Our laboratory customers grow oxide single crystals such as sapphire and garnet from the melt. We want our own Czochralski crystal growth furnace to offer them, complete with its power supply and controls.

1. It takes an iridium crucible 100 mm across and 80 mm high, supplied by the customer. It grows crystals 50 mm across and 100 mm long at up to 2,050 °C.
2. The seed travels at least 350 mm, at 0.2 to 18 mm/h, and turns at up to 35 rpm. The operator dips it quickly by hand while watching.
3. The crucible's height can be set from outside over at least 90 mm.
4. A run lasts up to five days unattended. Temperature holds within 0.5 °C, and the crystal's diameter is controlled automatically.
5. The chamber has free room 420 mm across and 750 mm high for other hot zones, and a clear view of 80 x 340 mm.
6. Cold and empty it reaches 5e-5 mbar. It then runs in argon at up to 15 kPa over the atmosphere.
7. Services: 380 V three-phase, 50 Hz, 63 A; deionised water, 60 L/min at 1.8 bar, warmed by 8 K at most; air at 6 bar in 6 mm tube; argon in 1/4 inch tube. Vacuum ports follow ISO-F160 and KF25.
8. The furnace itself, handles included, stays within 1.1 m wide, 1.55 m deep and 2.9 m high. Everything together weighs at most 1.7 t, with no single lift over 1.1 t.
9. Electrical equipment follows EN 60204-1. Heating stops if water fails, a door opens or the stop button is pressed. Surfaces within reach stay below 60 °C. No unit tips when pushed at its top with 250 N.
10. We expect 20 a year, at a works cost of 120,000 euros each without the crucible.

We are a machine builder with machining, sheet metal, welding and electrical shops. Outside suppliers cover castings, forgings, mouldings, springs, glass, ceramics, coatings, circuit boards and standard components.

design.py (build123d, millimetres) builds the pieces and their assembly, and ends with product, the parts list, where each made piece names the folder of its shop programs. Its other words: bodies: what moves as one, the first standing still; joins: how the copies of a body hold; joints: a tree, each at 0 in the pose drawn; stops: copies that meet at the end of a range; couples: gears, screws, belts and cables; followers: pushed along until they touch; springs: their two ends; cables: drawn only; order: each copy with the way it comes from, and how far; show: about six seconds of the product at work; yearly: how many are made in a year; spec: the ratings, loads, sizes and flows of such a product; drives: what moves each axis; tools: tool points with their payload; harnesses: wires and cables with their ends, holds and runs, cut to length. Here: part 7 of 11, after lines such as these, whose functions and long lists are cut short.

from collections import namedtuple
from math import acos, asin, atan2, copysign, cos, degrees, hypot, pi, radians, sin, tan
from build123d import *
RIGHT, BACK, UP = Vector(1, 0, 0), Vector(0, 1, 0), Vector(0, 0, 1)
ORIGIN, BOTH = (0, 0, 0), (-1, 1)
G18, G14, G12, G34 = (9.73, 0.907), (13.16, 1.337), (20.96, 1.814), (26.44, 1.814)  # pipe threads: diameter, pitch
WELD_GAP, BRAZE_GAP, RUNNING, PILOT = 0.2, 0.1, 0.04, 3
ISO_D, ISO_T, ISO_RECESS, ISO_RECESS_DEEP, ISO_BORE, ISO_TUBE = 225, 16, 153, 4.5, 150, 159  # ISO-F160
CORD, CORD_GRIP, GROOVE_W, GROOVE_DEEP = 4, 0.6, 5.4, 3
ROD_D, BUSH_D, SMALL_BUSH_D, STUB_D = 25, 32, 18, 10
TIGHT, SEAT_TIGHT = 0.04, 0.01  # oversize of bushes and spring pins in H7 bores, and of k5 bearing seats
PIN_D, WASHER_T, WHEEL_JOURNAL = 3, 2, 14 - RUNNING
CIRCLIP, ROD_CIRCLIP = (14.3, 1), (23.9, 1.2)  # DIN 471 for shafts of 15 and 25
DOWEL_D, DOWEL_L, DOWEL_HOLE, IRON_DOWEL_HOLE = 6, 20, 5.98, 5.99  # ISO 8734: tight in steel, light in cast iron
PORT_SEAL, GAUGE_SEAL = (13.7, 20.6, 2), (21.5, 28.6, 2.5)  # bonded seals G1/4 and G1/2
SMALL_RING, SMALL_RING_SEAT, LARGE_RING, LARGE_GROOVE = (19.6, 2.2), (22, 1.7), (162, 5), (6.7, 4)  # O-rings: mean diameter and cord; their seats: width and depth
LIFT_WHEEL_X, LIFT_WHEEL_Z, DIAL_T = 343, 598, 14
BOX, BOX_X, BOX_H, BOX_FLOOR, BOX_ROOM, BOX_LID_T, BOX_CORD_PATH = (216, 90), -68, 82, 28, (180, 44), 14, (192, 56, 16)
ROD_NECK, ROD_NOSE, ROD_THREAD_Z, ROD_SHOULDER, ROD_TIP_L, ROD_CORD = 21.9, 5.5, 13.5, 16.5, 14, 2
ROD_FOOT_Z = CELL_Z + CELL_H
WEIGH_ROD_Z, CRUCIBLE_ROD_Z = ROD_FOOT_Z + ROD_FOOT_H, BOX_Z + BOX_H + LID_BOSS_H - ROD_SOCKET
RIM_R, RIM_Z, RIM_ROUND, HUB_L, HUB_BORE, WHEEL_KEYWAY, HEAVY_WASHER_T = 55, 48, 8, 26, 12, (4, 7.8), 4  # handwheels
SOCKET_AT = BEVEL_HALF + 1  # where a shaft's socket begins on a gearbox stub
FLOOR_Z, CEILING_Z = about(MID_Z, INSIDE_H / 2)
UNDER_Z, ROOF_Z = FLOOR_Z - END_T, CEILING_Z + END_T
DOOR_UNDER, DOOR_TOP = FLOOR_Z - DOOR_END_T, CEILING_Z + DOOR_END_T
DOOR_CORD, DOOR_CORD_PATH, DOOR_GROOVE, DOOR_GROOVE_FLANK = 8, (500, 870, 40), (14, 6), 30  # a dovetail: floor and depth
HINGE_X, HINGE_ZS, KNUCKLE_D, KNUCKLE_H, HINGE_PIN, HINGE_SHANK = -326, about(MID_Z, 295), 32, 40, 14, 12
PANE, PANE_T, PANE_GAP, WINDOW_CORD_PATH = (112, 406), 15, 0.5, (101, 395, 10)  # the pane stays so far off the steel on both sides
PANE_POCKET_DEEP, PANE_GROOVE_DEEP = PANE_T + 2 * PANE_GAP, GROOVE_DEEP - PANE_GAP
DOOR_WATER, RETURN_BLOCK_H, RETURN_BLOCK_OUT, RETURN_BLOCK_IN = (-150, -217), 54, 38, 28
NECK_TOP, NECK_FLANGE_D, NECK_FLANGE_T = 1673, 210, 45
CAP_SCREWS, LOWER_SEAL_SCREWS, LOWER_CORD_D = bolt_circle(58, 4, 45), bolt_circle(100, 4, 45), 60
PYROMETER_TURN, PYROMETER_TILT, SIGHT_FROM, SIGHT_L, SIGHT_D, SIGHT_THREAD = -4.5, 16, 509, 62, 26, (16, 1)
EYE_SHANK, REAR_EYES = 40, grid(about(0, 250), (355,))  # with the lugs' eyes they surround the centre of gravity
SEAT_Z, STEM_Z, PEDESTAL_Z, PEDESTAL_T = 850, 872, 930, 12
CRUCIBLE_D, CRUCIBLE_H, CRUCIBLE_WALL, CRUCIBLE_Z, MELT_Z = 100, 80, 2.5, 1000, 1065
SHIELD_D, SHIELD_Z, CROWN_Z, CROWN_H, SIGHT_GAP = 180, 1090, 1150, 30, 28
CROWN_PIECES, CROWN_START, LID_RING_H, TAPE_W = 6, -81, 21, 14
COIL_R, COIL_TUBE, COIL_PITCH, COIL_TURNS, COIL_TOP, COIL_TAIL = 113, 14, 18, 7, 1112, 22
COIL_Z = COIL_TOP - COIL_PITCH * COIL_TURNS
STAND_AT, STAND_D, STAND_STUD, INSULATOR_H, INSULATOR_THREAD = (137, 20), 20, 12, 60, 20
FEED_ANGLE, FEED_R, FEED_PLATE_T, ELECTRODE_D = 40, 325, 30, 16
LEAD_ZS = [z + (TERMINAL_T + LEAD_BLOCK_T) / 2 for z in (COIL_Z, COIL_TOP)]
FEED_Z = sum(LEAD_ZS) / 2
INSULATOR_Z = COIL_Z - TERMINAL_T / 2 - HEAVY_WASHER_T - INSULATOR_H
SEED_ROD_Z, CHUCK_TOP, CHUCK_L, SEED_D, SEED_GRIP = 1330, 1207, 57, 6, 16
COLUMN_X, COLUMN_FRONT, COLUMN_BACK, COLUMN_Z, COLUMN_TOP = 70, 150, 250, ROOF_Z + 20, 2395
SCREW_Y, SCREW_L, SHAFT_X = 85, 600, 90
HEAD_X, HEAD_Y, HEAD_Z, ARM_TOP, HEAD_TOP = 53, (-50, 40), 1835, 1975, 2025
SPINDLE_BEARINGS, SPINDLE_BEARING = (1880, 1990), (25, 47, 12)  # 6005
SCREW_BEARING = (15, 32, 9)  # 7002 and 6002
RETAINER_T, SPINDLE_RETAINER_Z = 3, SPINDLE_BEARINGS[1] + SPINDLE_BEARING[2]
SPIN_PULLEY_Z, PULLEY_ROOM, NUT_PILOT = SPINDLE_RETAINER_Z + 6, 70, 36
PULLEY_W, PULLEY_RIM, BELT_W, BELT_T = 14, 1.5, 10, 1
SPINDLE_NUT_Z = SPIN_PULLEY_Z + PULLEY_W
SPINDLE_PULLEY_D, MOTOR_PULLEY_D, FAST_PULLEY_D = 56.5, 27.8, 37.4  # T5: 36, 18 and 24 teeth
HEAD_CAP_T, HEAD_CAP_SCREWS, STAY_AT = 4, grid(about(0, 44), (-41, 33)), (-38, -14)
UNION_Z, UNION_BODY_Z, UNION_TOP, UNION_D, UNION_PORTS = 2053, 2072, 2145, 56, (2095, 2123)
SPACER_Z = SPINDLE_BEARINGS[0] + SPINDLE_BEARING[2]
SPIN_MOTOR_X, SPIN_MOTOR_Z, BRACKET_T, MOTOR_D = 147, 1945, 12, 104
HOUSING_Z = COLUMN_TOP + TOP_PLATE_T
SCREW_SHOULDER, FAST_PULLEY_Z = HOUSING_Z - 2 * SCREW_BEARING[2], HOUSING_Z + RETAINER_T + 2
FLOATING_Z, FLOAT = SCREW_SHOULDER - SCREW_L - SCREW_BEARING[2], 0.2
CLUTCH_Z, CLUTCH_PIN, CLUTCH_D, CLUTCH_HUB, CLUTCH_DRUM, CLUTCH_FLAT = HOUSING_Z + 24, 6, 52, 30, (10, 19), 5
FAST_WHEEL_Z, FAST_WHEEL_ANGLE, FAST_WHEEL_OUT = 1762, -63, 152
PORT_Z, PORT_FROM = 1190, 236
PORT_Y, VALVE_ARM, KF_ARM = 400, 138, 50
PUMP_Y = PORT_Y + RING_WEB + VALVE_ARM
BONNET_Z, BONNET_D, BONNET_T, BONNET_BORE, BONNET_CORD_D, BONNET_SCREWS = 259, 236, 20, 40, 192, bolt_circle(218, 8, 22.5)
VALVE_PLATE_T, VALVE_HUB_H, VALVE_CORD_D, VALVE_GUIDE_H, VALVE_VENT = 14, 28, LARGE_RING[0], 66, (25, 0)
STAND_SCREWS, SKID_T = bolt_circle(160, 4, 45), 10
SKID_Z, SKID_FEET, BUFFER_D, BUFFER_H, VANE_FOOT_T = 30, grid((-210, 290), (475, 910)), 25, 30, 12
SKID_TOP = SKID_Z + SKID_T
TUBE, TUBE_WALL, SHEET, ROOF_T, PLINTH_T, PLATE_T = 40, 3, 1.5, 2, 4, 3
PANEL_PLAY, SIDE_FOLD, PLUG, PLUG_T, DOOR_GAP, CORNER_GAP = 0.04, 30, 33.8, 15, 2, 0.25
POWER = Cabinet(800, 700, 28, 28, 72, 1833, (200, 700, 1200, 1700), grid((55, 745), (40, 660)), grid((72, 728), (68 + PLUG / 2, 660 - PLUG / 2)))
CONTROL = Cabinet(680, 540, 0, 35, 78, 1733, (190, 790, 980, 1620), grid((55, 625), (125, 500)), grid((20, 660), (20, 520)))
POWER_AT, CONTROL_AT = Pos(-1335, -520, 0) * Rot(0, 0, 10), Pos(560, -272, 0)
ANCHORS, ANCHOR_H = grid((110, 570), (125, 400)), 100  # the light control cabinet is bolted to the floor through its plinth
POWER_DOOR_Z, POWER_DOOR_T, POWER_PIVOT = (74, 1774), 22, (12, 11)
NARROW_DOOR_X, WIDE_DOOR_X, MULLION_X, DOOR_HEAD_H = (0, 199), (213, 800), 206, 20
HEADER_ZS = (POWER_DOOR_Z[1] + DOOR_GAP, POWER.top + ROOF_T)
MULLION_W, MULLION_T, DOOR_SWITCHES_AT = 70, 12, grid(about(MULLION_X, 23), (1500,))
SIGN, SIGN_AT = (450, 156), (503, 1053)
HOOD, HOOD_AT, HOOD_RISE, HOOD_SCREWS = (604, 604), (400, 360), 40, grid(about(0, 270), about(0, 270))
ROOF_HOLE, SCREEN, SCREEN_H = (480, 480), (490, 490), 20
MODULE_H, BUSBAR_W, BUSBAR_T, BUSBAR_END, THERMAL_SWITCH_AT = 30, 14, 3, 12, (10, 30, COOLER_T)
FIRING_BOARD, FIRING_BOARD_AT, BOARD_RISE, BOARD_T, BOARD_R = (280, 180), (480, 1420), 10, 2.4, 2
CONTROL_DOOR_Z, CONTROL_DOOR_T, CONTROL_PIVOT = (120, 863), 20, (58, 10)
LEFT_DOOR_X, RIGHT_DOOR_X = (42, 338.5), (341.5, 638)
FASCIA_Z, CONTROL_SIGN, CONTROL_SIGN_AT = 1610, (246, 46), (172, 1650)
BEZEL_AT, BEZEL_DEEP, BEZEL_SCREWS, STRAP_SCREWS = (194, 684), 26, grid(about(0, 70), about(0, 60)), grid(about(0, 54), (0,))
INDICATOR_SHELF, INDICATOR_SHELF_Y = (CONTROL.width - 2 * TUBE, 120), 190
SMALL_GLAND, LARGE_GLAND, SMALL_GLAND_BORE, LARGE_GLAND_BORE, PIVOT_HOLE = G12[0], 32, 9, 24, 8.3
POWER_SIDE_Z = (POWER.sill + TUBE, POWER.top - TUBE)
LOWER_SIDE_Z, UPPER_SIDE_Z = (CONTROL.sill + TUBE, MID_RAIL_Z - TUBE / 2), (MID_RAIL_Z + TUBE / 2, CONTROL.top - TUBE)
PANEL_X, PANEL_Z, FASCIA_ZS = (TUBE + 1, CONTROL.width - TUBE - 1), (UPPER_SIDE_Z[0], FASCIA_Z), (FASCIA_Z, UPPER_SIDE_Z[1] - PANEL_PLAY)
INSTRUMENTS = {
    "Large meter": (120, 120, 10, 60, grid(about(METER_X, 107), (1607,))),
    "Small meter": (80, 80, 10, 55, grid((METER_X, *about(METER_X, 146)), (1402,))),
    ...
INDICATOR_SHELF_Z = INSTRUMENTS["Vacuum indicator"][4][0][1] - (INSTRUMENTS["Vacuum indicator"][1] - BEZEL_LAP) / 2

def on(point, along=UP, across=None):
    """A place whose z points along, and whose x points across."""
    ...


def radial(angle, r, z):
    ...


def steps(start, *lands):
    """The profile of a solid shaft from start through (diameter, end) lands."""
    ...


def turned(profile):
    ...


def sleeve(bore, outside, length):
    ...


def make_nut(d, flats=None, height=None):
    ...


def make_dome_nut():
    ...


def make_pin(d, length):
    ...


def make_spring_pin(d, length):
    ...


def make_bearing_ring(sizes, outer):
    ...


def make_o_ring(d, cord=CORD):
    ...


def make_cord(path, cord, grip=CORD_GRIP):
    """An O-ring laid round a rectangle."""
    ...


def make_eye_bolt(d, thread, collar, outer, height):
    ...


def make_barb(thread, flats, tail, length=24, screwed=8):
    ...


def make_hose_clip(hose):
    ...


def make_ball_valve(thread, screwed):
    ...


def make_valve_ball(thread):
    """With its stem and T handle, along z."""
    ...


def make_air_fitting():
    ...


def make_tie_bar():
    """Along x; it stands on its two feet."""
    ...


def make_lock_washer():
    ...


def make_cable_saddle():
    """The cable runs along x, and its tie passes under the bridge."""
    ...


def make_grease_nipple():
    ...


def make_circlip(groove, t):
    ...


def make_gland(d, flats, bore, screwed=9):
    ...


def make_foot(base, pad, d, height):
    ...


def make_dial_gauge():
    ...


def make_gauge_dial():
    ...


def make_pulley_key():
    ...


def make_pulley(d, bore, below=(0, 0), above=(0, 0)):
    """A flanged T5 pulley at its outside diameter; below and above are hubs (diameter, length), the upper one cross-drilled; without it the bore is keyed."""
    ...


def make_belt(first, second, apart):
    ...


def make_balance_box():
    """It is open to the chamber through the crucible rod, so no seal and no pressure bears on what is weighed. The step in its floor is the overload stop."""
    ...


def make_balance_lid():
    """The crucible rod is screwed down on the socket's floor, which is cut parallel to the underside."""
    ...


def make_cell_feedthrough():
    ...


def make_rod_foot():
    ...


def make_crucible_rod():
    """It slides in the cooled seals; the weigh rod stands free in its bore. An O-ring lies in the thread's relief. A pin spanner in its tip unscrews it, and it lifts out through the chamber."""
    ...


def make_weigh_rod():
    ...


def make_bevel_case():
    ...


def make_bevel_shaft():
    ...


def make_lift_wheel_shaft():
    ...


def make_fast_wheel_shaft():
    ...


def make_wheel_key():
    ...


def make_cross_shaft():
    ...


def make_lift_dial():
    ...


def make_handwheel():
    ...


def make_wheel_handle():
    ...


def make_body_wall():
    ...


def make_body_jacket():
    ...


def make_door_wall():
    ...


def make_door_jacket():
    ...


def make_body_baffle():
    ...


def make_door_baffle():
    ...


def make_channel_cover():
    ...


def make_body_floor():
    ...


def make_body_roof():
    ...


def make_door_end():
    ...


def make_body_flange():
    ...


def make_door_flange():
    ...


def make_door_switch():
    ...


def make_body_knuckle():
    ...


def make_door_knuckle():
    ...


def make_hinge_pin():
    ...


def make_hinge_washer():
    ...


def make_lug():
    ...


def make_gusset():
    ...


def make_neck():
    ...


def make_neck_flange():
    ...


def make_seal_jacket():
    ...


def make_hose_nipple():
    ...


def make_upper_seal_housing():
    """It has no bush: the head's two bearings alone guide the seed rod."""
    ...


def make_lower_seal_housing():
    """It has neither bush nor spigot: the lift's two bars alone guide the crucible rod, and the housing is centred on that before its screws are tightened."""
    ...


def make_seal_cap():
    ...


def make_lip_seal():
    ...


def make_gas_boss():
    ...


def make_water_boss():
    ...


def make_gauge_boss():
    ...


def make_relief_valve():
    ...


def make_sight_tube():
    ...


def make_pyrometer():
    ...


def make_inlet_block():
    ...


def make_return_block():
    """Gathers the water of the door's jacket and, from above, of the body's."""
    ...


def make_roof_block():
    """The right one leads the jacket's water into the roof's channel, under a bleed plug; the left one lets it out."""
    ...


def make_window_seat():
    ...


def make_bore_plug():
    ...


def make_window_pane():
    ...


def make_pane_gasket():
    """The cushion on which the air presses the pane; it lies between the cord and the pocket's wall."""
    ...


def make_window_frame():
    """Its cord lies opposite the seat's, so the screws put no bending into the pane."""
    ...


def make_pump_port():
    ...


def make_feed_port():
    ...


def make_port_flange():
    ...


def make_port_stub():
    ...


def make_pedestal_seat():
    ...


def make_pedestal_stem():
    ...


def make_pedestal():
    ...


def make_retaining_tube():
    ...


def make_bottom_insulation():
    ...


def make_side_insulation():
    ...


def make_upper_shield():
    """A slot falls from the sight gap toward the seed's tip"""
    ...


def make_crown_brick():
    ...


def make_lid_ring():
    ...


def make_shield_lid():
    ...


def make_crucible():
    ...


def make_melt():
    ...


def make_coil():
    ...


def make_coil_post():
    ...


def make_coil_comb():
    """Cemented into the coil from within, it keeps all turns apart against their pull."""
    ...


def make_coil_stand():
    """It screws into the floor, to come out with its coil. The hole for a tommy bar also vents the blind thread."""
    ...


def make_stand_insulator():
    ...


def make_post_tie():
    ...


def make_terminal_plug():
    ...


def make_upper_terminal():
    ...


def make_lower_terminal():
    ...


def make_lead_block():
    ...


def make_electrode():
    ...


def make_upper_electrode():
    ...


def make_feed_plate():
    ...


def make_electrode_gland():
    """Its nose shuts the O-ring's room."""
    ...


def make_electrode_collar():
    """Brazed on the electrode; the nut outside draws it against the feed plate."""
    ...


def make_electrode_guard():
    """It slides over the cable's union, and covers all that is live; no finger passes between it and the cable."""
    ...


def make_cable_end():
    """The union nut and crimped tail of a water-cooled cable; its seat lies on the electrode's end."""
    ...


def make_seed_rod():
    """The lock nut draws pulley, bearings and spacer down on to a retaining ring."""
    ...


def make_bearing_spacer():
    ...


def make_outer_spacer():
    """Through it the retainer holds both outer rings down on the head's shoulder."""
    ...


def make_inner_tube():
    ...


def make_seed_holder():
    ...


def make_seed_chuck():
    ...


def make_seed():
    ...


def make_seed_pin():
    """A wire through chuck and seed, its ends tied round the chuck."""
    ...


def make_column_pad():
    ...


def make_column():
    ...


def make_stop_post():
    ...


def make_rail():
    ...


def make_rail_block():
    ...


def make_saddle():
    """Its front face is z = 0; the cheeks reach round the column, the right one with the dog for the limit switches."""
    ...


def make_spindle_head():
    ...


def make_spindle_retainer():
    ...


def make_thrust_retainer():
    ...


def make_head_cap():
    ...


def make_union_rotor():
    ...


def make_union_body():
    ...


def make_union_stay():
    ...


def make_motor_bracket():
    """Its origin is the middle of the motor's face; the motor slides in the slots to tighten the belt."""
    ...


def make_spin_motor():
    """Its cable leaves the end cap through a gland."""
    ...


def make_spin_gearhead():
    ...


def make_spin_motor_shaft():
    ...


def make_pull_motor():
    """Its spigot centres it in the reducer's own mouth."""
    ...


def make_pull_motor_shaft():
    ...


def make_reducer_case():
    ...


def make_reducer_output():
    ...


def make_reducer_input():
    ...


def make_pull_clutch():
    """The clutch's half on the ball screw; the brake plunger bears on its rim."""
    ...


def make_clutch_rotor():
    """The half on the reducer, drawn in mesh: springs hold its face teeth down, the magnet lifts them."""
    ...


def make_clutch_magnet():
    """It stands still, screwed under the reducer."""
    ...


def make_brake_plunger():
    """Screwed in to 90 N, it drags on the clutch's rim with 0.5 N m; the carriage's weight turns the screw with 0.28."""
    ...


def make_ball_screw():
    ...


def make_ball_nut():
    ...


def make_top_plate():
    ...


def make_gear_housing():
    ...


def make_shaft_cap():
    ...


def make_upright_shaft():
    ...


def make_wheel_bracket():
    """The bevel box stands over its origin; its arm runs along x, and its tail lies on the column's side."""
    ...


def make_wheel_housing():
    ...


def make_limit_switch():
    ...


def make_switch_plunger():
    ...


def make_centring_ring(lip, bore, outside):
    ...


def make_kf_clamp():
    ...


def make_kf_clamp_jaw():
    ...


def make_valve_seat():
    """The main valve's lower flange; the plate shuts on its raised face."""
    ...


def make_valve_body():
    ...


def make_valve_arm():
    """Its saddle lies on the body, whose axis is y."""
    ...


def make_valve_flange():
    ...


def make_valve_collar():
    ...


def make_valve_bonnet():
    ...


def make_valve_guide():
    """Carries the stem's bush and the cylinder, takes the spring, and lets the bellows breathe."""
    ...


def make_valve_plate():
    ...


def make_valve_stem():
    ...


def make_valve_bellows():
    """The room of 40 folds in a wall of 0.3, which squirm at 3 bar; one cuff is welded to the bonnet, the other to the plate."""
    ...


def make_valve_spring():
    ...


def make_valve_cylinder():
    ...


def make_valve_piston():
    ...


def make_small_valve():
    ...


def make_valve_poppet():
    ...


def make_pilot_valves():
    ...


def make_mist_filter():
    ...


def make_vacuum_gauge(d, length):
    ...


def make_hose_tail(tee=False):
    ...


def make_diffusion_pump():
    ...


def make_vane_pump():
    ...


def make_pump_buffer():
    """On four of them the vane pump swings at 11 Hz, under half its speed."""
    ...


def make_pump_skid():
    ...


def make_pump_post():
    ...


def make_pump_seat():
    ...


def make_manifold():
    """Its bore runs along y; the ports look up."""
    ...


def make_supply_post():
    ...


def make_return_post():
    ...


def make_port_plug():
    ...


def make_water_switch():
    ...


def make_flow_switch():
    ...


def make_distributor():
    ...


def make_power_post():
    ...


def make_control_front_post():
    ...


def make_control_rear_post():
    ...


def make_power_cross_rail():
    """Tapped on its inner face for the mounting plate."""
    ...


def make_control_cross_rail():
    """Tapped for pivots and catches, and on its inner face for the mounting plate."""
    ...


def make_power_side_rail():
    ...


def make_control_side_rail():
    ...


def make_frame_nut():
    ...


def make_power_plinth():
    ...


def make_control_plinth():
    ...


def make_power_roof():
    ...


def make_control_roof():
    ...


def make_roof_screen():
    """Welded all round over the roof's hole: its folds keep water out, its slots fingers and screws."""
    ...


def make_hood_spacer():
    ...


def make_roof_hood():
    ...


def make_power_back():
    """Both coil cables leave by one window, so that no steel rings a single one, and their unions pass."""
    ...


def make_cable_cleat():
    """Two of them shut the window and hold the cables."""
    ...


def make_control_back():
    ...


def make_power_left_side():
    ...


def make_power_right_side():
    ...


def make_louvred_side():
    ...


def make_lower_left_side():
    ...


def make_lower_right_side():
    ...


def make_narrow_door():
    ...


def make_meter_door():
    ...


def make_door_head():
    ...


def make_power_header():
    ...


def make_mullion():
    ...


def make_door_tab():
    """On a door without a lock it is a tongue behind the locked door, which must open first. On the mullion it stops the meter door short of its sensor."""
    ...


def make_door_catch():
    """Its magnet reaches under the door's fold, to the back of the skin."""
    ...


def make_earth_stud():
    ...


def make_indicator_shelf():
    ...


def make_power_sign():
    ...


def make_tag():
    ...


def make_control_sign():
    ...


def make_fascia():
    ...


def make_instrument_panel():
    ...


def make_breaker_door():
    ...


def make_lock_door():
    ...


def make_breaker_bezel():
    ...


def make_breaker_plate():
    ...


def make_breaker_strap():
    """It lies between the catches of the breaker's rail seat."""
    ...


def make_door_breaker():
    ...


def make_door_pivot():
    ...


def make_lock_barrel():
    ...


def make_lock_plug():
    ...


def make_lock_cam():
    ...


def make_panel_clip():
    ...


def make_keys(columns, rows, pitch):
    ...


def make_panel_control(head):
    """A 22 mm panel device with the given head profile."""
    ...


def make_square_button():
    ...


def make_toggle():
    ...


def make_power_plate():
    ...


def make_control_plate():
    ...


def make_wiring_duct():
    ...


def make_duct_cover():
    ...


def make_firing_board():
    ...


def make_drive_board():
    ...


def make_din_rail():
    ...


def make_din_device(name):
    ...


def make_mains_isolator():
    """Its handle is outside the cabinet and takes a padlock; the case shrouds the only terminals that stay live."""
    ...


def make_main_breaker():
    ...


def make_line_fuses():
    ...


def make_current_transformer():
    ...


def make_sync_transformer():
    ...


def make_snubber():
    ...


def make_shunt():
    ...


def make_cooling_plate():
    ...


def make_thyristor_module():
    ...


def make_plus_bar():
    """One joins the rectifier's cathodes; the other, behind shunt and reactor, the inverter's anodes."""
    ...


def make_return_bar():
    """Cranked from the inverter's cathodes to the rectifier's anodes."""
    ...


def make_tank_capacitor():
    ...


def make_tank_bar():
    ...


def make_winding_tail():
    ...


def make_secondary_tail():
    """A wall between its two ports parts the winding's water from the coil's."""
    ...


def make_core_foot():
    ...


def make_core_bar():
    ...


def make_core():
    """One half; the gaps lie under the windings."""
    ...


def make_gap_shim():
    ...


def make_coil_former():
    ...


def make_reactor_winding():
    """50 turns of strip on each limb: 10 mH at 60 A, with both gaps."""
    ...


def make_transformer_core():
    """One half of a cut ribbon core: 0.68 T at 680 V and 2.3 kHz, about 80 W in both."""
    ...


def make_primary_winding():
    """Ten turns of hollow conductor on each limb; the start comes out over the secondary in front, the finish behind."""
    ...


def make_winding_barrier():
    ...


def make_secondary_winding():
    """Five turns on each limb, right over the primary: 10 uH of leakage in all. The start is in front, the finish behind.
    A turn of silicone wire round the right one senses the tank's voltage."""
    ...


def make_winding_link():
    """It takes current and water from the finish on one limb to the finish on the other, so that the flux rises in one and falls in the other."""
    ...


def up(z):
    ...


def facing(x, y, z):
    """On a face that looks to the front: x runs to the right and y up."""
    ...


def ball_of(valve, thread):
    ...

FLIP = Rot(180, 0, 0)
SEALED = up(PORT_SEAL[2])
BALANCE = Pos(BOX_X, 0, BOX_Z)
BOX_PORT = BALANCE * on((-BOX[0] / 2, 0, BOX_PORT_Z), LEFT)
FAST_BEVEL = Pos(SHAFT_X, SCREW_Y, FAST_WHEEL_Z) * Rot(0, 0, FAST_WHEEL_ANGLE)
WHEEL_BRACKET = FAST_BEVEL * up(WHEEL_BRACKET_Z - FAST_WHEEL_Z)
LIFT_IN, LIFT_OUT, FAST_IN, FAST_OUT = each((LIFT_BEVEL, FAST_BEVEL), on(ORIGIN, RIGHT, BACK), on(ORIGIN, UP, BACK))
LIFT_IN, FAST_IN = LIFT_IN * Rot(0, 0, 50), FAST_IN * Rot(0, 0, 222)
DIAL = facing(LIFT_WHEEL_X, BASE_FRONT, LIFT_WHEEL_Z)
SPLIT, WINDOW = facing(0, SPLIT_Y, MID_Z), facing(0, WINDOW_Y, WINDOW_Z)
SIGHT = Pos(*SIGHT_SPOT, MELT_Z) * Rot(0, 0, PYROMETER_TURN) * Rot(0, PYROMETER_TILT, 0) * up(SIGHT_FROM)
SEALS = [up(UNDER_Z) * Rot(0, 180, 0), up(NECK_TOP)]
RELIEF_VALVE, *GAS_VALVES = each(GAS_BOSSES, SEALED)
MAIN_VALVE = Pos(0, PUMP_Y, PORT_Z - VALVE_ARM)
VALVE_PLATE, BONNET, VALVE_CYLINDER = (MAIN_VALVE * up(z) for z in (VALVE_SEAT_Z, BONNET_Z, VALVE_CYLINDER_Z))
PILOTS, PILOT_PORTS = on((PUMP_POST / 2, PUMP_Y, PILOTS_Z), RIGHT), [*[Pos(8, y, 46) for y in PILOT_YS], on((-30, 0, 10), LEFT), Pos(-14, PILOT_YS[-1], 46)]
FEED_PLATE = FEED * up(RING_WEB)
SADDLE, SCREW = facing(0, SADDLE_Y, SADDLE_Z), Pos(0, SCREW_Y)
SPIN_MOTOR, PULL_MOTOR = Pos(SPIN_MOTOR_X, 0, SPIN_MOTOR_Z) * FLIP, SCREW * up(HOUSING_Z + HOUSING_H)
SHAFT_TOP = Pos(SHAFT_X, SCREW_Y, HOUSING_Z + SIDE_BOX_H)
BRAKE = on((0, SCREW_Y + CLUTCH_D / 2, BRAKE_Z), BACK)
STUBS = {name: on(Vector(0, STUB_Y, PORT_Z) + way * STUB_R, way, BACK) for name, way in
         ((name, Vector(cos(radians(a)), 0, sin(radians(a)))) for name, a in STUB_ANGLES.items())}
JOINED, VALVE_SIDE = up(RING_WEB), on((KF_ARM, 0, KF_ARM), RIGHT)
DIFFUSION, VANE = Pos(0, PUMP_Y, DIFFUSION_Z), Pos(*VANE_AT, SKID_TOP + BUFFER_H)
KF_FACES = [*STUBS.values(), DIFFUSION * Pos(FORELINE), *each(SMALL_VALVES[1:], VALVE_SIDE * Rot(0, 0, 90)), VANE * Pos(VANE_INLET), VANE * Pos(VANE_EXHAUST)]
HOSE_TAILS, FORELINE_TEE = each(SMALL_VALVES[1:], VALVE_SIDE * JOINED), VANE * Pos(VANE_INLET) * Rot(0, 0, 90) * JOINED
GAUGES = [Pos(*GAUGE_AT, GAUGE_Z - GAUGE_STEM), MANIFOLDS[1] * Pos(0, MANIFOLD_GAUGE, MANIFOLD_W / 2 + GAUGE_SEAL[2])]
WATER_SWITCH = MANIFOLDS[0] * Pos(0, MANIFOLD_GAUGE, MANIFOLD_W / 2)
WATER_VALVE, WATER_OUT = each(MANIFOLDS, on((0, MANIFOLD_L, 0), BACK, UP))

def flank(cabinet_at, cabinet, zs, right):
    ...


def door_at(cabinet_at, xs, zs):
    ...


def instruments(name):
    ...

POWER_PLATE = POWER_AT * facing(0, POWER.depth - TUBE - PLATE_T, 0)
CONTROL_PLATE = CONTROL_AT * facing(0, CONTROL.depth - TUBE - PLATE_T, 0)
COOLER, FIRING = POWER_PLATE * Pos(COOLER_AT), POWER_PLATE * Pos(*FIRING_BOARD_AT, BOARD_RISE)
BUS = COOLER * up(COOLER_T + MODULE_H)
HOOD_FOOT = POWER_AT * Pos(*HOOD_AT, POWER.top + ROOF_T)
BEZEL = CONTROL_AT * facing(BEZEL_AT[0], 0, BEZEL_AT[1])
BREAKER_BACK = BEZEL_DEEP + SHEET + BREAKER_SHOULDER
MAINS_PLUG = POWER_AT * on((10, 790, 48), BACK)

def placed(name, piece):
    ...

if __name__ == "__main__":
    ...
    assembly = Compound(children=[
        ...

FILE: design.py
        up(ROD_FOOT_Z) * make_rod_foot(),  # Rod foot-1
        *placed("Fine barb", make_barb(G18, 13, 8, 16)),  # Fine barb
        BALANCE * make_balance_box(),  # Balance box-1
        BALANCE * up(BOX_H - GROOVE_DEEP / 2) * make_cord(BOX_CORD_PATH, CORD),  # Box cord-1
        BALANCE * up(BOX_H) * make_balance_lid(),  # Balance lid-1
        BOX_PORT * SEALED * make_cell_feedthrough(),  # Cell feedthrough-1
        up(WEIGH_ROD_Z) * make_weigh_rod(),  # Weigh rod-1
        up(CRUCIBLE_ROD_Z) * make_crucible_rod(),  # Crucible rod-1
        up(CRUCIBLE_ROD_Z + (ROD_THREAD_Z + ROD_SHOULDER) / 2) * make_o_ring((ROD_NECK + ROD_D) / 2, ROD_CORD),  # Rod ring-1
        *placed("Bevel case", make_bevel_case()),  # Bevel case
        *placed("Bevel shaft", make_bevel_shaft()),  # Bevel shaft
        LIFT_OUT * up(SOCKET_AT) * make_cross_shaft(),  # Cross shaft-1
        LIFT_IN * make_lift_wheel_shaft(),  # Lift wheel shaft-1
        DIAL * make_lift_dial(),  # Lift dial-1
        *placed("Small bush", sleeve(HINGE_PIN, SMALL_BUSH_D + TIGHT, DIAL_T)),  # Small bush
        *placed("Handwheel", make_handwheel()),  # Handwheel
        *placed("Wheel key", make_wheel_key()),  # Wheel key
        *placed("Heavy washer", sleeve(8.4, 21, HEAVY_WASHER_T)),  # Heavy washer
        *placed("Wheel nut", make_dome_nut()),  # Wheel nut
        *placed("Wheel handle", make_wheel_handle()),  # Wheel handle
        *placed("Shaft pin", make_spring_pin(PIN_D, 20)),  # Shaft pin
        up(UNDER_Z) * make_body_floor(),  # Body floor-1
        up(FLOOR_Z) * make_body_wall(),  # Body wall-1
        up(FLOOR_Z) * make_body_jacket(),  # Body jacket-1
        up(CEILING_Z) * make_body_roof(),  # Body roof-1
        *placed("Body baffle", make_body_baffle()),  # Body baffle
        *placed("Channel cover", make_channel_cover()),  # Channel cover
        SPLIT * make_body_flange(),  # Body flange-1
        *placed("Door switch", make_door_switch()),  # Door switch
        *placed("Thin nut", make_nut(12, 17, 4)),  # Thin nut
        *placed("Lug", make_lug()),  # Lug
        *placed("Gusset", make_gusset()),  # Gusset
        *placed("Furnace eye", make_eye_bolt(16, EYE_SHANK, 35, 63, 62)),  # Furnace eye
        up(ROOF_Z - PILOT) * make_neck(),  # Neck-1
        up(NECK_TOP - NECK_FLANGE_T) * make_neck_flange(),  # Neck flange-1
        up(ROOF_Z) * make_column_pad(),  # Column pad-1
        radial(90, PORT_FROM, PORT_Z) * make_pump_port(),  # Pump port-1
        radial(FEED_ANGLE, PORT_FROM, FEED_Z) * make_feed_port(),  # Feed port-1
        *placed("Port flange", make_port_flange()),  # Port flange
        *placed("Port stub", make_port_stub()),  # Port stub
        *placed("Gas boss", make_gas_boss()),  # Gas boss
        *placed("Water boss", make_water_boss()),  # Water boss
        GAUGES[0] * up(-GAUGE_SEAL[2]) * make_gauge_boss(),  # Gauge boss-1
        *placed("Roof block", make_roof_block()),  # Roof block
        SIGHT * make_sight_tube(),  # Sight tube-1
        SIGHT * up(SIGHT_L) * make_pyrometer(),  # Pyrometer-1
        RELIEF_VALVE * make_relief_valve(),  # Relief valve-1
        *placed("Port seal", sleeve(*PORT_SEAL)),  # Port seal
        *placed("Gauge seal", sleeve(*GAUGE_SEAL)),  # Gauge seal
        *placed("Gas fitting", make_gland(G14[0], 17, 6.4, 8)),  # Gas fitting
        *placed("Gas valve", make_ball_valve(G14, 10)),  # Gas valve
        *placed("Gas valve ball", make_valve_ball(G14)),  # Gas valve ball
        *placed("Dial gauge", make_dial_gauge()),  # Dial gauge
        *placed("Gauge dial", make_gauge_dial()),  # Gauge dial
        *placed("Body knuckle", make_body_knuckle()),  # Body knuckle
        *placed("Hinge washer", make_hinge_washer()),  # Hinge washer
        *placed("Hinge pin", make_hinge_pin()),  # Hinge pin
        SPLIT * up(-DOOR_GROOVE[1] / 2) * make_cord(DOOR_CORD_PATH, DOOR_CORD, 0),  # Door cord-1
        SPLIT * make_door_flange(),  # Door flange-1
        *placed("Door end", make_door_end()),  # Door end
        up(FLOOR_Z) * make_door_wall(),  # Door wall-1
        up(FLOOR_Z) * make_door_jacket(),  # Door jacket-1
        *placed("Door knuckle", make_door_knuckle()),  # Door knuckle
        *placed("Door baffle", make_door_baffle()),  # Door baffle
        Pos(*DOOR_WATER, DOOR_UNDER) * make_inlet_block(),  # Inlet block-1
        Pos(*DOOR_WATER, DOOR_TOP) * make_return_block(),  # Return block-1
        WINDOW * make_window_seat(),  # Window seat-1
        *placed("Bore plug", make_bore_plug()),  # Bore plug
        *placed("Window cord", make_cord(WINDOW_CORD_PATH, CORD)),  # Window cord
        WINDOW * up(-PANE_GAP - PANE_T) * make_window_pane(),  # Window pane-1
        WINDOW * up(-PANE_POCKET_DEEP) * make_pane_gasket(),  # Pane gasket-1
        WINDOW * make_window_frame(),  # Window frame-1
        *placed("Large barb", make_barb(G14, 17, 13)),  # Large barb
        *placed("Large ring", make_o_ring(*LARGE_RING)),  # Large ring
        SEALS[1] * make_upper_seal_housing(),  # Upper seal housing-1
        up(UNDER_Z - GROOVE_DEEP / 2) * make_o_ring(LOWER_CORD_D),  # Floor ring-1
        SEALS[0] * make_lower_seal_housing(),  # Lower seal housing-1
        *placed("Seal jacket", make_seal_jacket()),  # Seal jacket
        *placed("Hose nipple", make_hose_nipple()),  # Hose nipple
        *placed("Lip seal", make_lip_seal()),  # Lip seal
        *placed("Seal cap", make_seal_cap()),  # Seal cap
        up(SEAT_Z) * make_pedestal_seat(),  # Pedestal seat-1
        up(STEM_Z) * make_pedestal_stem(),  # Pedestal stem-1
        up(PEDESTAL_Z) * make_pedestal(),  # Pedestal-1
        up(PEDESTAL_Z + PEDESTAL_T) * make_retaining_tube(),  # Retaining tube-1
        up(PEDESTAL_Z + PEDESTAL_T) * make_bottom_insulation(),  # Bottom insulation-1
        up(CRUCIBLE_Z) * make_side_insulation(),  # Side insulation-1
        up(CRUCIBLE_Z) * make_crucible(),  # Crucible-1
        up(CRUCIBLE_Z) * make_melt(),  # Melt-1
        up(SHIELD_Z) * make_upper_shield(),  # Upper shield-1
        *placed("Shield tape", sleeve(SHIELD_D, SHIELD_D + 3, TAPE_W - 0.6)),  # Shield tape
        *placed("Crown brick", make_crown_brick()),  # Crown brick
        up(CROWN_Z) * make_lid_ring(),  # Lid ring-1
        up(CROWN_Z + LID_RING_H) * make_shield_lid(),  # Shield lid-1
        up(COIL_Z) * make_coil(),  # Coil-1
        *placed("Coil post", make_coil_post()),  # Coil post
        *placed("Post tie", make_post_tie()),  # Post tie
        up(COIL_Z) * make_lower_terminal(),  # Lower terminal-1
        up(COIL_TOP) * make_upper_terminal(),  # Upper terminal-1
        *placed("Terminal plug", make_terminal_plug()),  # Terminal plug
        *placed("Small ring", make_o_ring(*SMALL_RING)),  # Small ring
        *placed("Lead block", make_lead_block()),  # Lead block
        up(LEAD_ZS[0]) * make_electrode(),  # Electrode-1
        up(LEAD_ZS[1]) * make_upper_electrode(),  # Upper electrode-1
        FEED_PLATE * make_feed_plate(),  # Feed plate-1
        *placed("Feed washer", sleeve(10.5, 20, WASHER_T)),  # Feed washer
        *placed("Electrode ring", make_o_ring(ELECTRODE_D + 2.35, 3)),  # Electrode ring
        *placed("Electrode gland", make_electrode_gland()),  # Electrode gland
        *placed("Electrode collar", make_electrode_collar()),  # Electrode collar
        *placed("Electrode nut", make_nut(ELECTRODE_D, 24, 8)),  # Electrode nut
        *placed("Electrode guard", make_electrode_guard()),  # Electrode guard
        *placed("Coil comb", make_coil_comb()),  # Coil comb
        Pos(*STAND_AT, FLOOR_Z) * make_coil_stand(),  # Coil stand-1
        Pos(*STAND_AT, INSULATOR_Z) * make_stand_insulator(),  # Stand insulator-1
        *placed("Cable end", make_cable_end()),  # Cable end
        up(COLUMN_Z) * make_column(),  # Column-1
        *placed("Stop post", make_stop_post()),  # Stop post
        *placed("Rail", make_rail()),  # Rail
        *placed("Rail block", make_rail_block()),  # Rail block
        *placed("Grease nipple", make_grease_nipple()),  # Grease nipple
        SADDLE * make_saddle(),  # Saddle-1
        up(HEAD_Z) * make_spindle_head(),  # Spindle head-1
        up(SEED_ROD_Z) * make_seed_rod(),  # Seed rod-1
        *placed("Spindle bearing inner", make_bearing_ring(SPINDLE_BEARING, False)),  # Spindle bearing inner
        *placed("Spindle bearing outer", make_bearing_ring(SPINDLE_BEARING, True)),  # Spindle bearing outer
        up(SPINDLE_BEARINGS[0] - ROD_CIRCLIP[1]) * make_circlip(*ROD_CIRCLIP),  # Rod circlip-1
        up(SPACER_Z) * make_bearing_spacer(),  # Bearing spacer-1
        up(SPACER_Z) * make_outer_spacer(),  # Outer spacer-1
        up(SPINDLE_RETAINER_Z) * make_spindle_retainer(),  # Spindle retainer-1

        up(SPIN_PULLEY_Z) * make_pulley(SPINDLE_PULLEY_D, ROD_D, (31, 6)),  # Spindle pulley-1
        up(SPINDLE_NUT_Z) * sleeve(ROD_D, 38, 7),  # Spindle nut-1
        up(HEAD_TOP) * make_head_cap(),  # Head cap-1
        up(SEED_ROD_Z + 40) * make_inner_tube(),  # Inner tube-1
        up(UNION_Z) * make_union_rotor(),  # Union rotor-1
        up(UNION_Z) * make_union_body(),  # Union body-1
        Pos(*STAY_AT, HEAD_TOP + HEAD_CAP_T) * make_union_stay(),  # Union stay-1
        up(CHUCK_TOP) * make_seed_holder(),  # Seed holder-1
        up(CHUCK_TOP - CHUCK_L) * make_seed_chuck(),  # Seed chuck-1
        up(CHUCK_TOP - CHUCK_L) * make_seed(),  # Seed-1
        up(CHUCK_TOP - CHUCK_L + SEED_GRIP / 2) * make_seed_pin(),  # Seed pin-1
        SPIN_MOTOR * FLIP * make_motor_bracket(),  # Motor bracket-1
        SPIN_MOTOR * make_spin_motor(),  # Spin motor-1
        SPIN_MOTOR * make_spin_gearhead(),  # Spin gearhead-1
        SPIN_MOTOR * make_spin_motor_shaft(),  # Spin motor shaft-1
        Pos(SPIN_MOTOR_X, 0, SPIN_PULLEY_Z + PULLEY_W) * FLIP * make_pulley(MOTOR_PULLEY_D, 10, above=(20, 10)),  # Motor pulley-1
        up(SPIN_PULLEY_Z + 2) * make_belt(SPINDLE_PULLEY_D, MOTOR_PULLEY_D, SPIN_MOTOR_X),  # Spin belt-1
        SCREW * up(SCREW_SHOULDER) * make_ball_screw(),  # Ball screw-1
        SCREW * up(HEAD_Z) * make_ball_nut(),  # Ball nut-1
        SCREW * up(FLOATING_Z) * make_bearing_ring(SCREW_BEARING, False),  # Floating bearing inner-1
        SCREW * up(FLOATING_Z) * make_bearing_ring(SCREW_BEARING, True),  # Floating bearing outer-1
        *placed("Thrust bearing inner", make_bearing_ring(SCREW_BEARING, False)),  # Thrust bearing inner
        *placed("Thrust bearing outer", make_bearing_ring(SCREW_BEARING, True)),  # Thrust bearing outer
        up(COLUMN_TOP) * make_top_plate(),  # Top plate-1
        SCREW * up(HOUSING_Z) * make_thrust_retainer(),  # Thrust retainer-1
        SCREW * up(FLOATING_Z - FLOAT - CIRCLIP[1]) * make_circlip(*CIRCLIP),  # Circlip-1
        SCREW * up(FAST_PULLEY_Z) * make_pulley(FAST_PULLEY_D, 15, (20, FAST_PULLEY_Z - HOUSING_Z)),  # Screw pulley-1
        *placed("Dowel", make_pin(DOWEL_D, DOWEL_L)),  # Dowel
        *placed("Pulley key", make_pulley_key()),  # Pulley key
        SCREW * up(FAST_PULLEY_Z + PULLEY_W) * sleeve(15, 25, 5),  # Screw nut-1
        SCREW * up(CLUTCH_Z) * make_pull_clutch(),  # Pull clutch-1
        SCREW * up(CLUTCH_Z) * make_clutch_rotor(),  # Clutch rotor-1
        SCREW * up(CLUTCH_Z) * make_clutch_magnet(),  # Clutch magnet-1
        BRAKE * make_brake_plunger(),  # Brake plunger-1
        PULL_MOTOR * make_reducer_case(),  # Reducer case-1
        PULL_MOTOR * make_reducer_output(),  # Reducer output-1
        PULL_MOTOR * make_reducer_input(),  # Reducer input-1
        PULL_MOTOR * make_pull_motor(),  # Pull motor-1
        PULL_MOTOR * make_pull_motor_shaft(),  # Pull motor shaft-1
        up(HOUSING_Z) * make_gear_housing(),  # Gear housing-1
        FAST_OUT * make_upright_shaft(),  # Upright shaft-1
        FAST_OUT * up(FAST_PULLEY_Z - FAST_WHEEL_Z) * make_pulley(FAST_PULLEY_D, 16, above=(30, 10)),  # Shaft pulley-1
        SCREW * up(FAST_PULLEY_Z + 2) * make_belt(FAST_PULLEY_D, FAST_PULLEY_D, SHAFT_X),  # Fast belt-1
        *placed("Hub pin", make_spring_pin(PIN_D, 30)),  # Hub pin
        SHAFT_TOP * make_shaft_cap(),  # Shaft cap-1
        WHEEL_BRACKET * make_wheel_bracket(),  # Wheel bracket-1
        FAST_BEVEL * on(ORIGIN, RIGHT) * make_wheel_housing(),  # Wheel housing-1
        FAST_IN * make_fast_wheel_shaft(),  # Fast wheel shaft-1
        *placed("Limit switch", make_limit_switch()),  # Limit switch
        *placed("Switch plunger", make_switch_plunger()),  # Switch plunger
        *placed("Large centring ring", make_centring_ring(ISO_RECESS - 0.3, 149, 176)),  # Large centring ring
        *placed("Small centring ring", make_centring_ring(26, 24, 39.2)),  # Small centring ring
        *placed("KF clamp", make_kf_clamp()),  # KF clamp
        *placed("KF clamp jaw", make_kf_clamp_jaw()),  # KF clamp jaw
        MAIN_VALVE * make_valve_seat(),  # Valve seat-1
        MAIN_VALVE * make_valve_body(),  # Valve body-1
        MAIN_VALVE * facing(0, 0, VALVE_ARM) * make_valve_arm(),  # Valve arm-1
        MAIN_VALVE * facing(0, -VALVE_ARM, VALVE_ARM) * make_valve_flange(),  # Valve flange-1
        BONNET * make_valve_collar(),  # Valve collar-1
        BONNET * up(-GROOVE_DEEP / 2) * make_o_ring(BONNET_CORD_D),  # Bonnet ring-1
        BONNET * make_valve_bonnet(),  # Valve bonnet-1
        BONNET * up(BONNET_T) * make_valve_guide(),  # Valve guide-1
        VALVE_PLATE * make_valve_plate(),  # Valve plate-1
        VALVE_PLATE * up(VALVE_HUB_H) * make_valve_stem(),  # Valve stem-1
        VALVE_PLATE * up(VALVE_PLATE_T) * make_valve_bellows(),  # Valve bellows-1
        VALVE_PLATE * up(VALVE_PLATE_T) * make_valve_spring(),  # Valve spring-1
        VALVE_CYLINDER * make_valve_cylinder(),  # Valve cylinder-1
        VALVE_CYLINDER * make_valve_piston(),  # Valve piston-1
        *placed("Small valve", make_small_valve()),  # Small valve
        *placed("Valve poppet", make_valve_poppet()),  # Valve poppet
        PILOTS * make_pilot_valves(),  # Pilot valves-1
        *placed("Air fitting", make_air_fitting()),  # Air fitting
        STUBS["Pirani"] * JOINED * make_vacuum_gauge(40, 100),  # Pirani gauge-1
        STUBS["cold cathode"] * JOINED * make_vacuum_gauge(62, 130),  # Cold cathode gauge-1
        DIFFUSION * make_diffusion_pump(),  # Diffusion pump-1
        VANE * make_vane_pump(),  # Vane pump-1
        KF_FACES[-1] * JOINED * make_mist_filter(),  # Mist filter-1
        *placed("Hose tail", make_hose_tail()),  # Hose tail
        FORELINE_TEE * make_hose_tail(True),  # Foreline tee-1
        up(SKID_Z) * make_pump_skid(),  # Pump skid-1
        *placed("Pump buffer", make_pump_buffer()),  # Pump buffer
        Pos(0, PUMP_Y, SKID_TOP) * make_pump_post(),  # Pump post-1
        DIFFUSION * up(-SKID_T) * make_pump_seat(),  # Pump seat-1
        *placed("Manifold", make_manifold()),  # Manifold
        *placed("Supply post", make_supply_post()),  # Supply post
        *placed("Return post", make_return_post()),  # Return post
        *placed("Small barb", make_barb(G14, 17, 8, 16)),  # Small barb
        *placed("Hose clip 12", make_hose_clip(12)),  # Hose clip 12
        *placed("Hose clip 19", make_hose_clip(19)),  # Hose clip 19
        *placed("Hose clip 24", make_hose_clip(24)),  # Hose clip 24
        *placed("Hose clip 34", make_hose_clip(34)),  # Hose clip 34
        WATER_VALVE * make_ball_valve(G34, 12),  # Water valve-1
        ball_of(WATER_VALVE, G34) * make_valve_ball(G34),  # Water valve ball-1
        *placed("Port plug", make_port_plug()),  # Port plug
        *placed("Main barb", make_barb(G34, 30, 21, 34, 12)),  # Main barb
        WATER_SWITCH * make_water_switch(),  # Water switch-1
        POWER_AT * Pos(POWER.width / 2, POWER.depth / 2, POWER.sill) * make_power_plinth(),  # Power plinth-1
        *placed("Power post", make_power_post()),  # Power post
        *placed("Power cross rail", make_power_cross_rail()),  # Power cross rail
        *placed("Power side rail", make_power_side_rail()),  # Power side rail
        POWER_AT * Pos(MULLION_X, POWER.front + MULLION_T / 2, POWER_SIDE_Z[0]) * make_mullion(),  # Mullion-1
        *placed("Door tab", make_door_tab()),  # Door tab
        *placed("Mains isolator", make_mains_isolator()),  # Mains isolator
        POWER_AT * up(HEADER_ZS[0] + SHEET) * make_door_head(),  # Door head-1
        door_at(POWER_AT, (0, POWER.width), HEADER_ZS) * make_power_header(),  # Power header-1
        *placed("Frame nut", make_frame_nut()),  # Frame nut
        *placed("Cabinet foot", make_foot(44, 22, 10, 66)),  # Cabinet foot
        *placed("Floor anchor", make_pin(10, ANCHOR_H)),  # Floor anchor
        POWER_AT * up(POWER.top) * make_power_roof(),  # Power roof-1
        *placed("Cabinet eye", make_eye_bolt(10, 17, 25, 45, 45)),  # Cabinet eye
        *placed("Hood spacer", make_hood_spacer()),  # Hood spacer
        HOOD_FOOT * up(HOOD_RISE) * make_roof_hood(),  # Roof hood-1
        HOOD_FOOT * up(SCREEN_H) * make_roof_screen(),  # Roof screen-1
        flank(POWER_AT, POWER, POWER_SIDE_Z, False) * make_power_left_side(),  # Power left side-1
        flank(POWER_AT, POWER, POWER_SIDE_Z, True) * make_power_right_side(),  # Power right side-1
        POWER_AT * facing(0, POWER.depth, 0) * make_power_back(),  # Power back-1
        door_at(POWER_AT, NARROW_DOOR_X, POWER_DOOR_Z) * make_narrow_door(),  # Narrow door-1
        door_at(POWER_AT, WIDE_DOOR_X, POWER_DOOR_Z) * make_meter_door(),  # Meter door-1
        *placed("Door pivot", make_door_pivot()),  # Door pivot
        *placed("Pivot washer", sleeve(8.4, 16, DOOR_GAP)),  # Pivot washer
        *placed("Lock barrel", make_lock_barrel()),  # Lock barrel
        *placed("Lock plug", make_lock_plug()),  # Lock plug
        *placed("Lock cam", make_lock_cam()),  # Lock cam
        *placed("Lock nut", make_nut(19, 22, 3)),  # Lock nut
        POWER_AT * facing(SIGN_AT[0], 0, SIGN_AT[1]) * make_power_sign(),  # Power sign-1
        *placed("Tag", make_tag()),  # Tag
        *placed("Square button", make_square_button()),  # Square button
        *placed("Power knob", make_panel_control([(16, 0), (16, 4), (13, 6), (12, 22), (0, 22)])),  # Power knob
        POWER_PLATE * make_power_plate(),  # Power plate-1
        *placed("Main breaker", make_main_breaker()),  # Main breaker
        *placed("DIN rail", make_din_rail()),  # DIN rail
        *placed("Main contactor", make_din_device("Main contactor")),  # Main contactor
        *placed("Branch breaker", make_din_device("Branch breaker")),  # Branch breaker
        *placed("Rail supply", make_din_device("Rail supply")),  # Rail supply
        *placed("Pump contactor", make_din_device("Pump contactor")),  # Pump contactor
        *placed("Motor breaker", make_din_device("Motor breaker")),  # Motor breaker
        *placed("Safety relay", make_din_device("Safety relay")),  # Safety relay
        *placed("Terminal row", make_din_device("Terminal row")),  # Terminal row
        COOLER * make_cooling_plate(),  # Cooling plate-1
        *placed("Line fuses", make_line_fuses()),  # Line fuses
        *placed("Current transformer", make_current_transformer()),  # Current transformer
        *placed("Sync transformer", make_sync_transformer()),  # Sync transformer
        *placed("Snubber", make_snubber()),  # Snubber
        *placed("Shunt", make_shunt()),  # Shunt
        COOLER * Pos(THERMAL_SWITCH_AT) * turned(steps(-6, (4, 0), (16, 11))),  # Thermal switch-1
        *placed("Earth block", make_din_device("Earth block")),  # Earth block
        *placed("Tie bar", make_tie_bar()),  # Tie bar
        *placed("Earth stud", make_earth_stud()),  # Earth stud
        *placed("Lock washer", make_lock_washer()),  # Lock washer
        *placed("Cable saddle", make_cable_saddle()),  # Cable saddle
        *placed("Door catch", make_door_catch()),  # Door catch
        *placed("Rectifier module", make_thyristor_module()),  # Rectifier module
        *placed("Inverter module", make_thyristor_module()),  # Inverter module
        *placed("Plus bar", make_plus_bar()),  # Plus bar
        BUS * make_return_bar(),  # Return bar-1
        *placed("Board spacer", sleeve(4.3, 8, BOARD_RISE)),  # Board spacer
        FIRING * make_firing_board(),  # Firing board-1
        *placed("Tank capacitor", make_tank_capacitor()),  # Tank capacitor
        *placed("Tank bar", make_tank_bar()),  # Tank bar
        *placed("Winding tail", make_winding_tail()),  # Winding tail
        *placed("Core foot", make_core_foot()),  # Core foot
        *placed("Core", make_core()),  # Core
        *placed("Coil former", make_coil_former()),  # Coil former
        *placed("Gap shim", make_gap_shim()),  # Gap shim
        *placed("Reactor winding", make_reactor_winding()),  # Reactor winding
        *placed("Transformer core", make_transformer_core()),  # Transformer core
        *placed("Primary winding", make_primary_winding()),  # Primary winding
        *placed("Winding barrier", make_winding_barrier()),  # Winding barrier
        *placed("Secondary winding", make_secondary_winding()),  # Secondary winding
        *placed("Winding link", make_winding_link()),  # Winding link
        *placed("Secondary tail", make_secondary_tail()),  # Secondary tail
        *placed("Core bar", make_core_bar()),  # Core bar
        *placed("Tie rod", turned(steps(-370, (10, 0)))),  # Tie rod
        *placed("Large gland", make_gland(LARGE_GLAND, 36, LARGE_GLAND_BORE)),  # Large gland
        *placed("Large gland nut", make_nut(LARGE_GLAND, 41, 6)),  # Large gland nut
        *placed("Small gland", make_gland(SMALL_GLAND, 24, SMALL_GLAND_BORE)),  # Small gland
        *placed("Bulkhead barb", make_barb(G12, 27, 16, 28, 30)),  # Bulkhead barb
        *placed("Bulkhead nut", make_nut(G12[0], 27, 6)),  # Bulkhead nut
        *placed("Distributor", make_distributor()),  # Distributor
        *placed("Flow switch", make_flow_switch()),  # Flow switch
        *placed("Cable cleat", make_cable_cleat()),  # Cable cleat
        *placed("Water coupler", sleeve(14, 30, 60)),  # Water coupler
        MAINS_PLUG * turned(steps(0, (40, 60), (96, 190), (62, 250))),  # Mains plug-1
        CONTROL_AT * Pos(CONTROL.width / 2, CONTROL.depth / 2, CONTROL.sill) * make_control_plinth(),  # Control plinth-1
        *placed("Control front post", make_control_front_post()),  # Control front post
        *placed("Control rear post", make_control_rear_post()),  # Control rear post
        *placed("Control cross rail", make_control_cross_rail()),  # Control cross rail
        *placed("Control side rail", make_control_side_rail()),  # Control side rail
        CONTROL_AT * Pos(CONTROL.width / 2, CONTROL.depth / 2, CONTROL.top) * make_control_roof(),  # Control roof-1
        *placed("Louvred side", make_louvred_side()),  # Louvred side
        flank(CONTROL_AT, CONTROL, LOWER_SIDE_Z, False) * make_lower_left_side(),  # Lower left side-1
        flank(CONTROL_AT, CONTROL, LOWER_SIDE_Z, True) * make_lower_right_side(),  # Lower right side-1
        CONTROL_AT * facing(0, CONTROL.depth, 0) * make_control_back(),  # Control back-1
        door_at(CONTROL_AT, PANEL_X, FASCIA_ZS) * make_fascia(),  # Fascia-1
        CONTROL_AT * facing(CONTROL_SIGN_AT[0], 0, CONTROL_SIGN_AT[1]) * make_control_sign(),  # Control sign-1
        door_at(CONTROL_AT, PANEL_X, PANEL_Z) * make_instrument_panel(),  # Instrument panel-1
        door_at(CONTROL_AT, LEFT_DOOR_X, CONTROL_DOOR_Z) * make_breaker_door(),  # Breaker door-1
        door_at(CONTROL_AT, RIGHT_DOOR_X, CONTROL_DOOR_Z) * make_lock_door(),  # Lock door-1
        BEZEL * make_breaker_bezel(),  # Breaker bezel-1
        BEZEL * up(-BEZEL_DEEP - SHEET) * make_breaker_plate(),  # Breaker plate-1
        *placed("Door breaker", make_door_breaker()),  # Door breaker
        BEZEL * up(-BREAKER_BACK - PLATE_T) * make_breaker_strap(),  # Breaker strap-1
        *placed("Set knob", make_panel_control([(13, 0), (13, 8), (10, 12), (9, 22), (0, 22)])),  # Set knob

        *placed("Red button", make_panel_control([(14, 0), (14, 7), (12, 7), (12, 12), (0, 13)])),  # Red button
        *placed("Signal lamp", make_panel_control([(14, 0), (14, 6), (12, 12), (6, 15), (0, 15)])),  # Signal lamp
        *placed("Stop button", make_panel_control([(14, 0), (14, 8), (10, 8), (10, 16), (20, 16), (20, 24), (14, 29), (0, 30)])),  # Stop button
        *placed("Device nut", make_nut(22, 27, 5)),  # Device nut
        *placed("Toggle", make_toggle()),  # Toggle
        instruments("Balance indicator")[0] * Pos(78, 0, INSTRUMENTS["Balance indicator"][2]) * make_keys(4, 5, (18, 16)),  # Balance keys-1
        instruments("Temperature controller")[0] * Pos(0, -4, INSTRUMENTS["Temperature controller"][2]) * make_keys(3, 1, (24, 14)),  # Controller keys-1
        *placed("Vacuum rocker", make_keys(1, 1, (28, 30))),  # Vacuum rocker
        CONTROL_PLATE * make_control_plate(),  # Control plate-1
        *placed("Drive board", make_drive_board()),  # Drive board
        *placed("Wiring duct", make_wiring_duct()),  # Wiring duct
        *placed("Duct cover", make_duct_cover()),  # Duct cover
        CONTROL_AT * Pos(CONTROL.width / 2, INDICATOR_SHELF_Y, INDICATOR_SHELF_Z) * make_indicator_shelf(),  # Indicator shelf-1
        *placed("Panel clip", make_panel_clip()),  # Panel clip
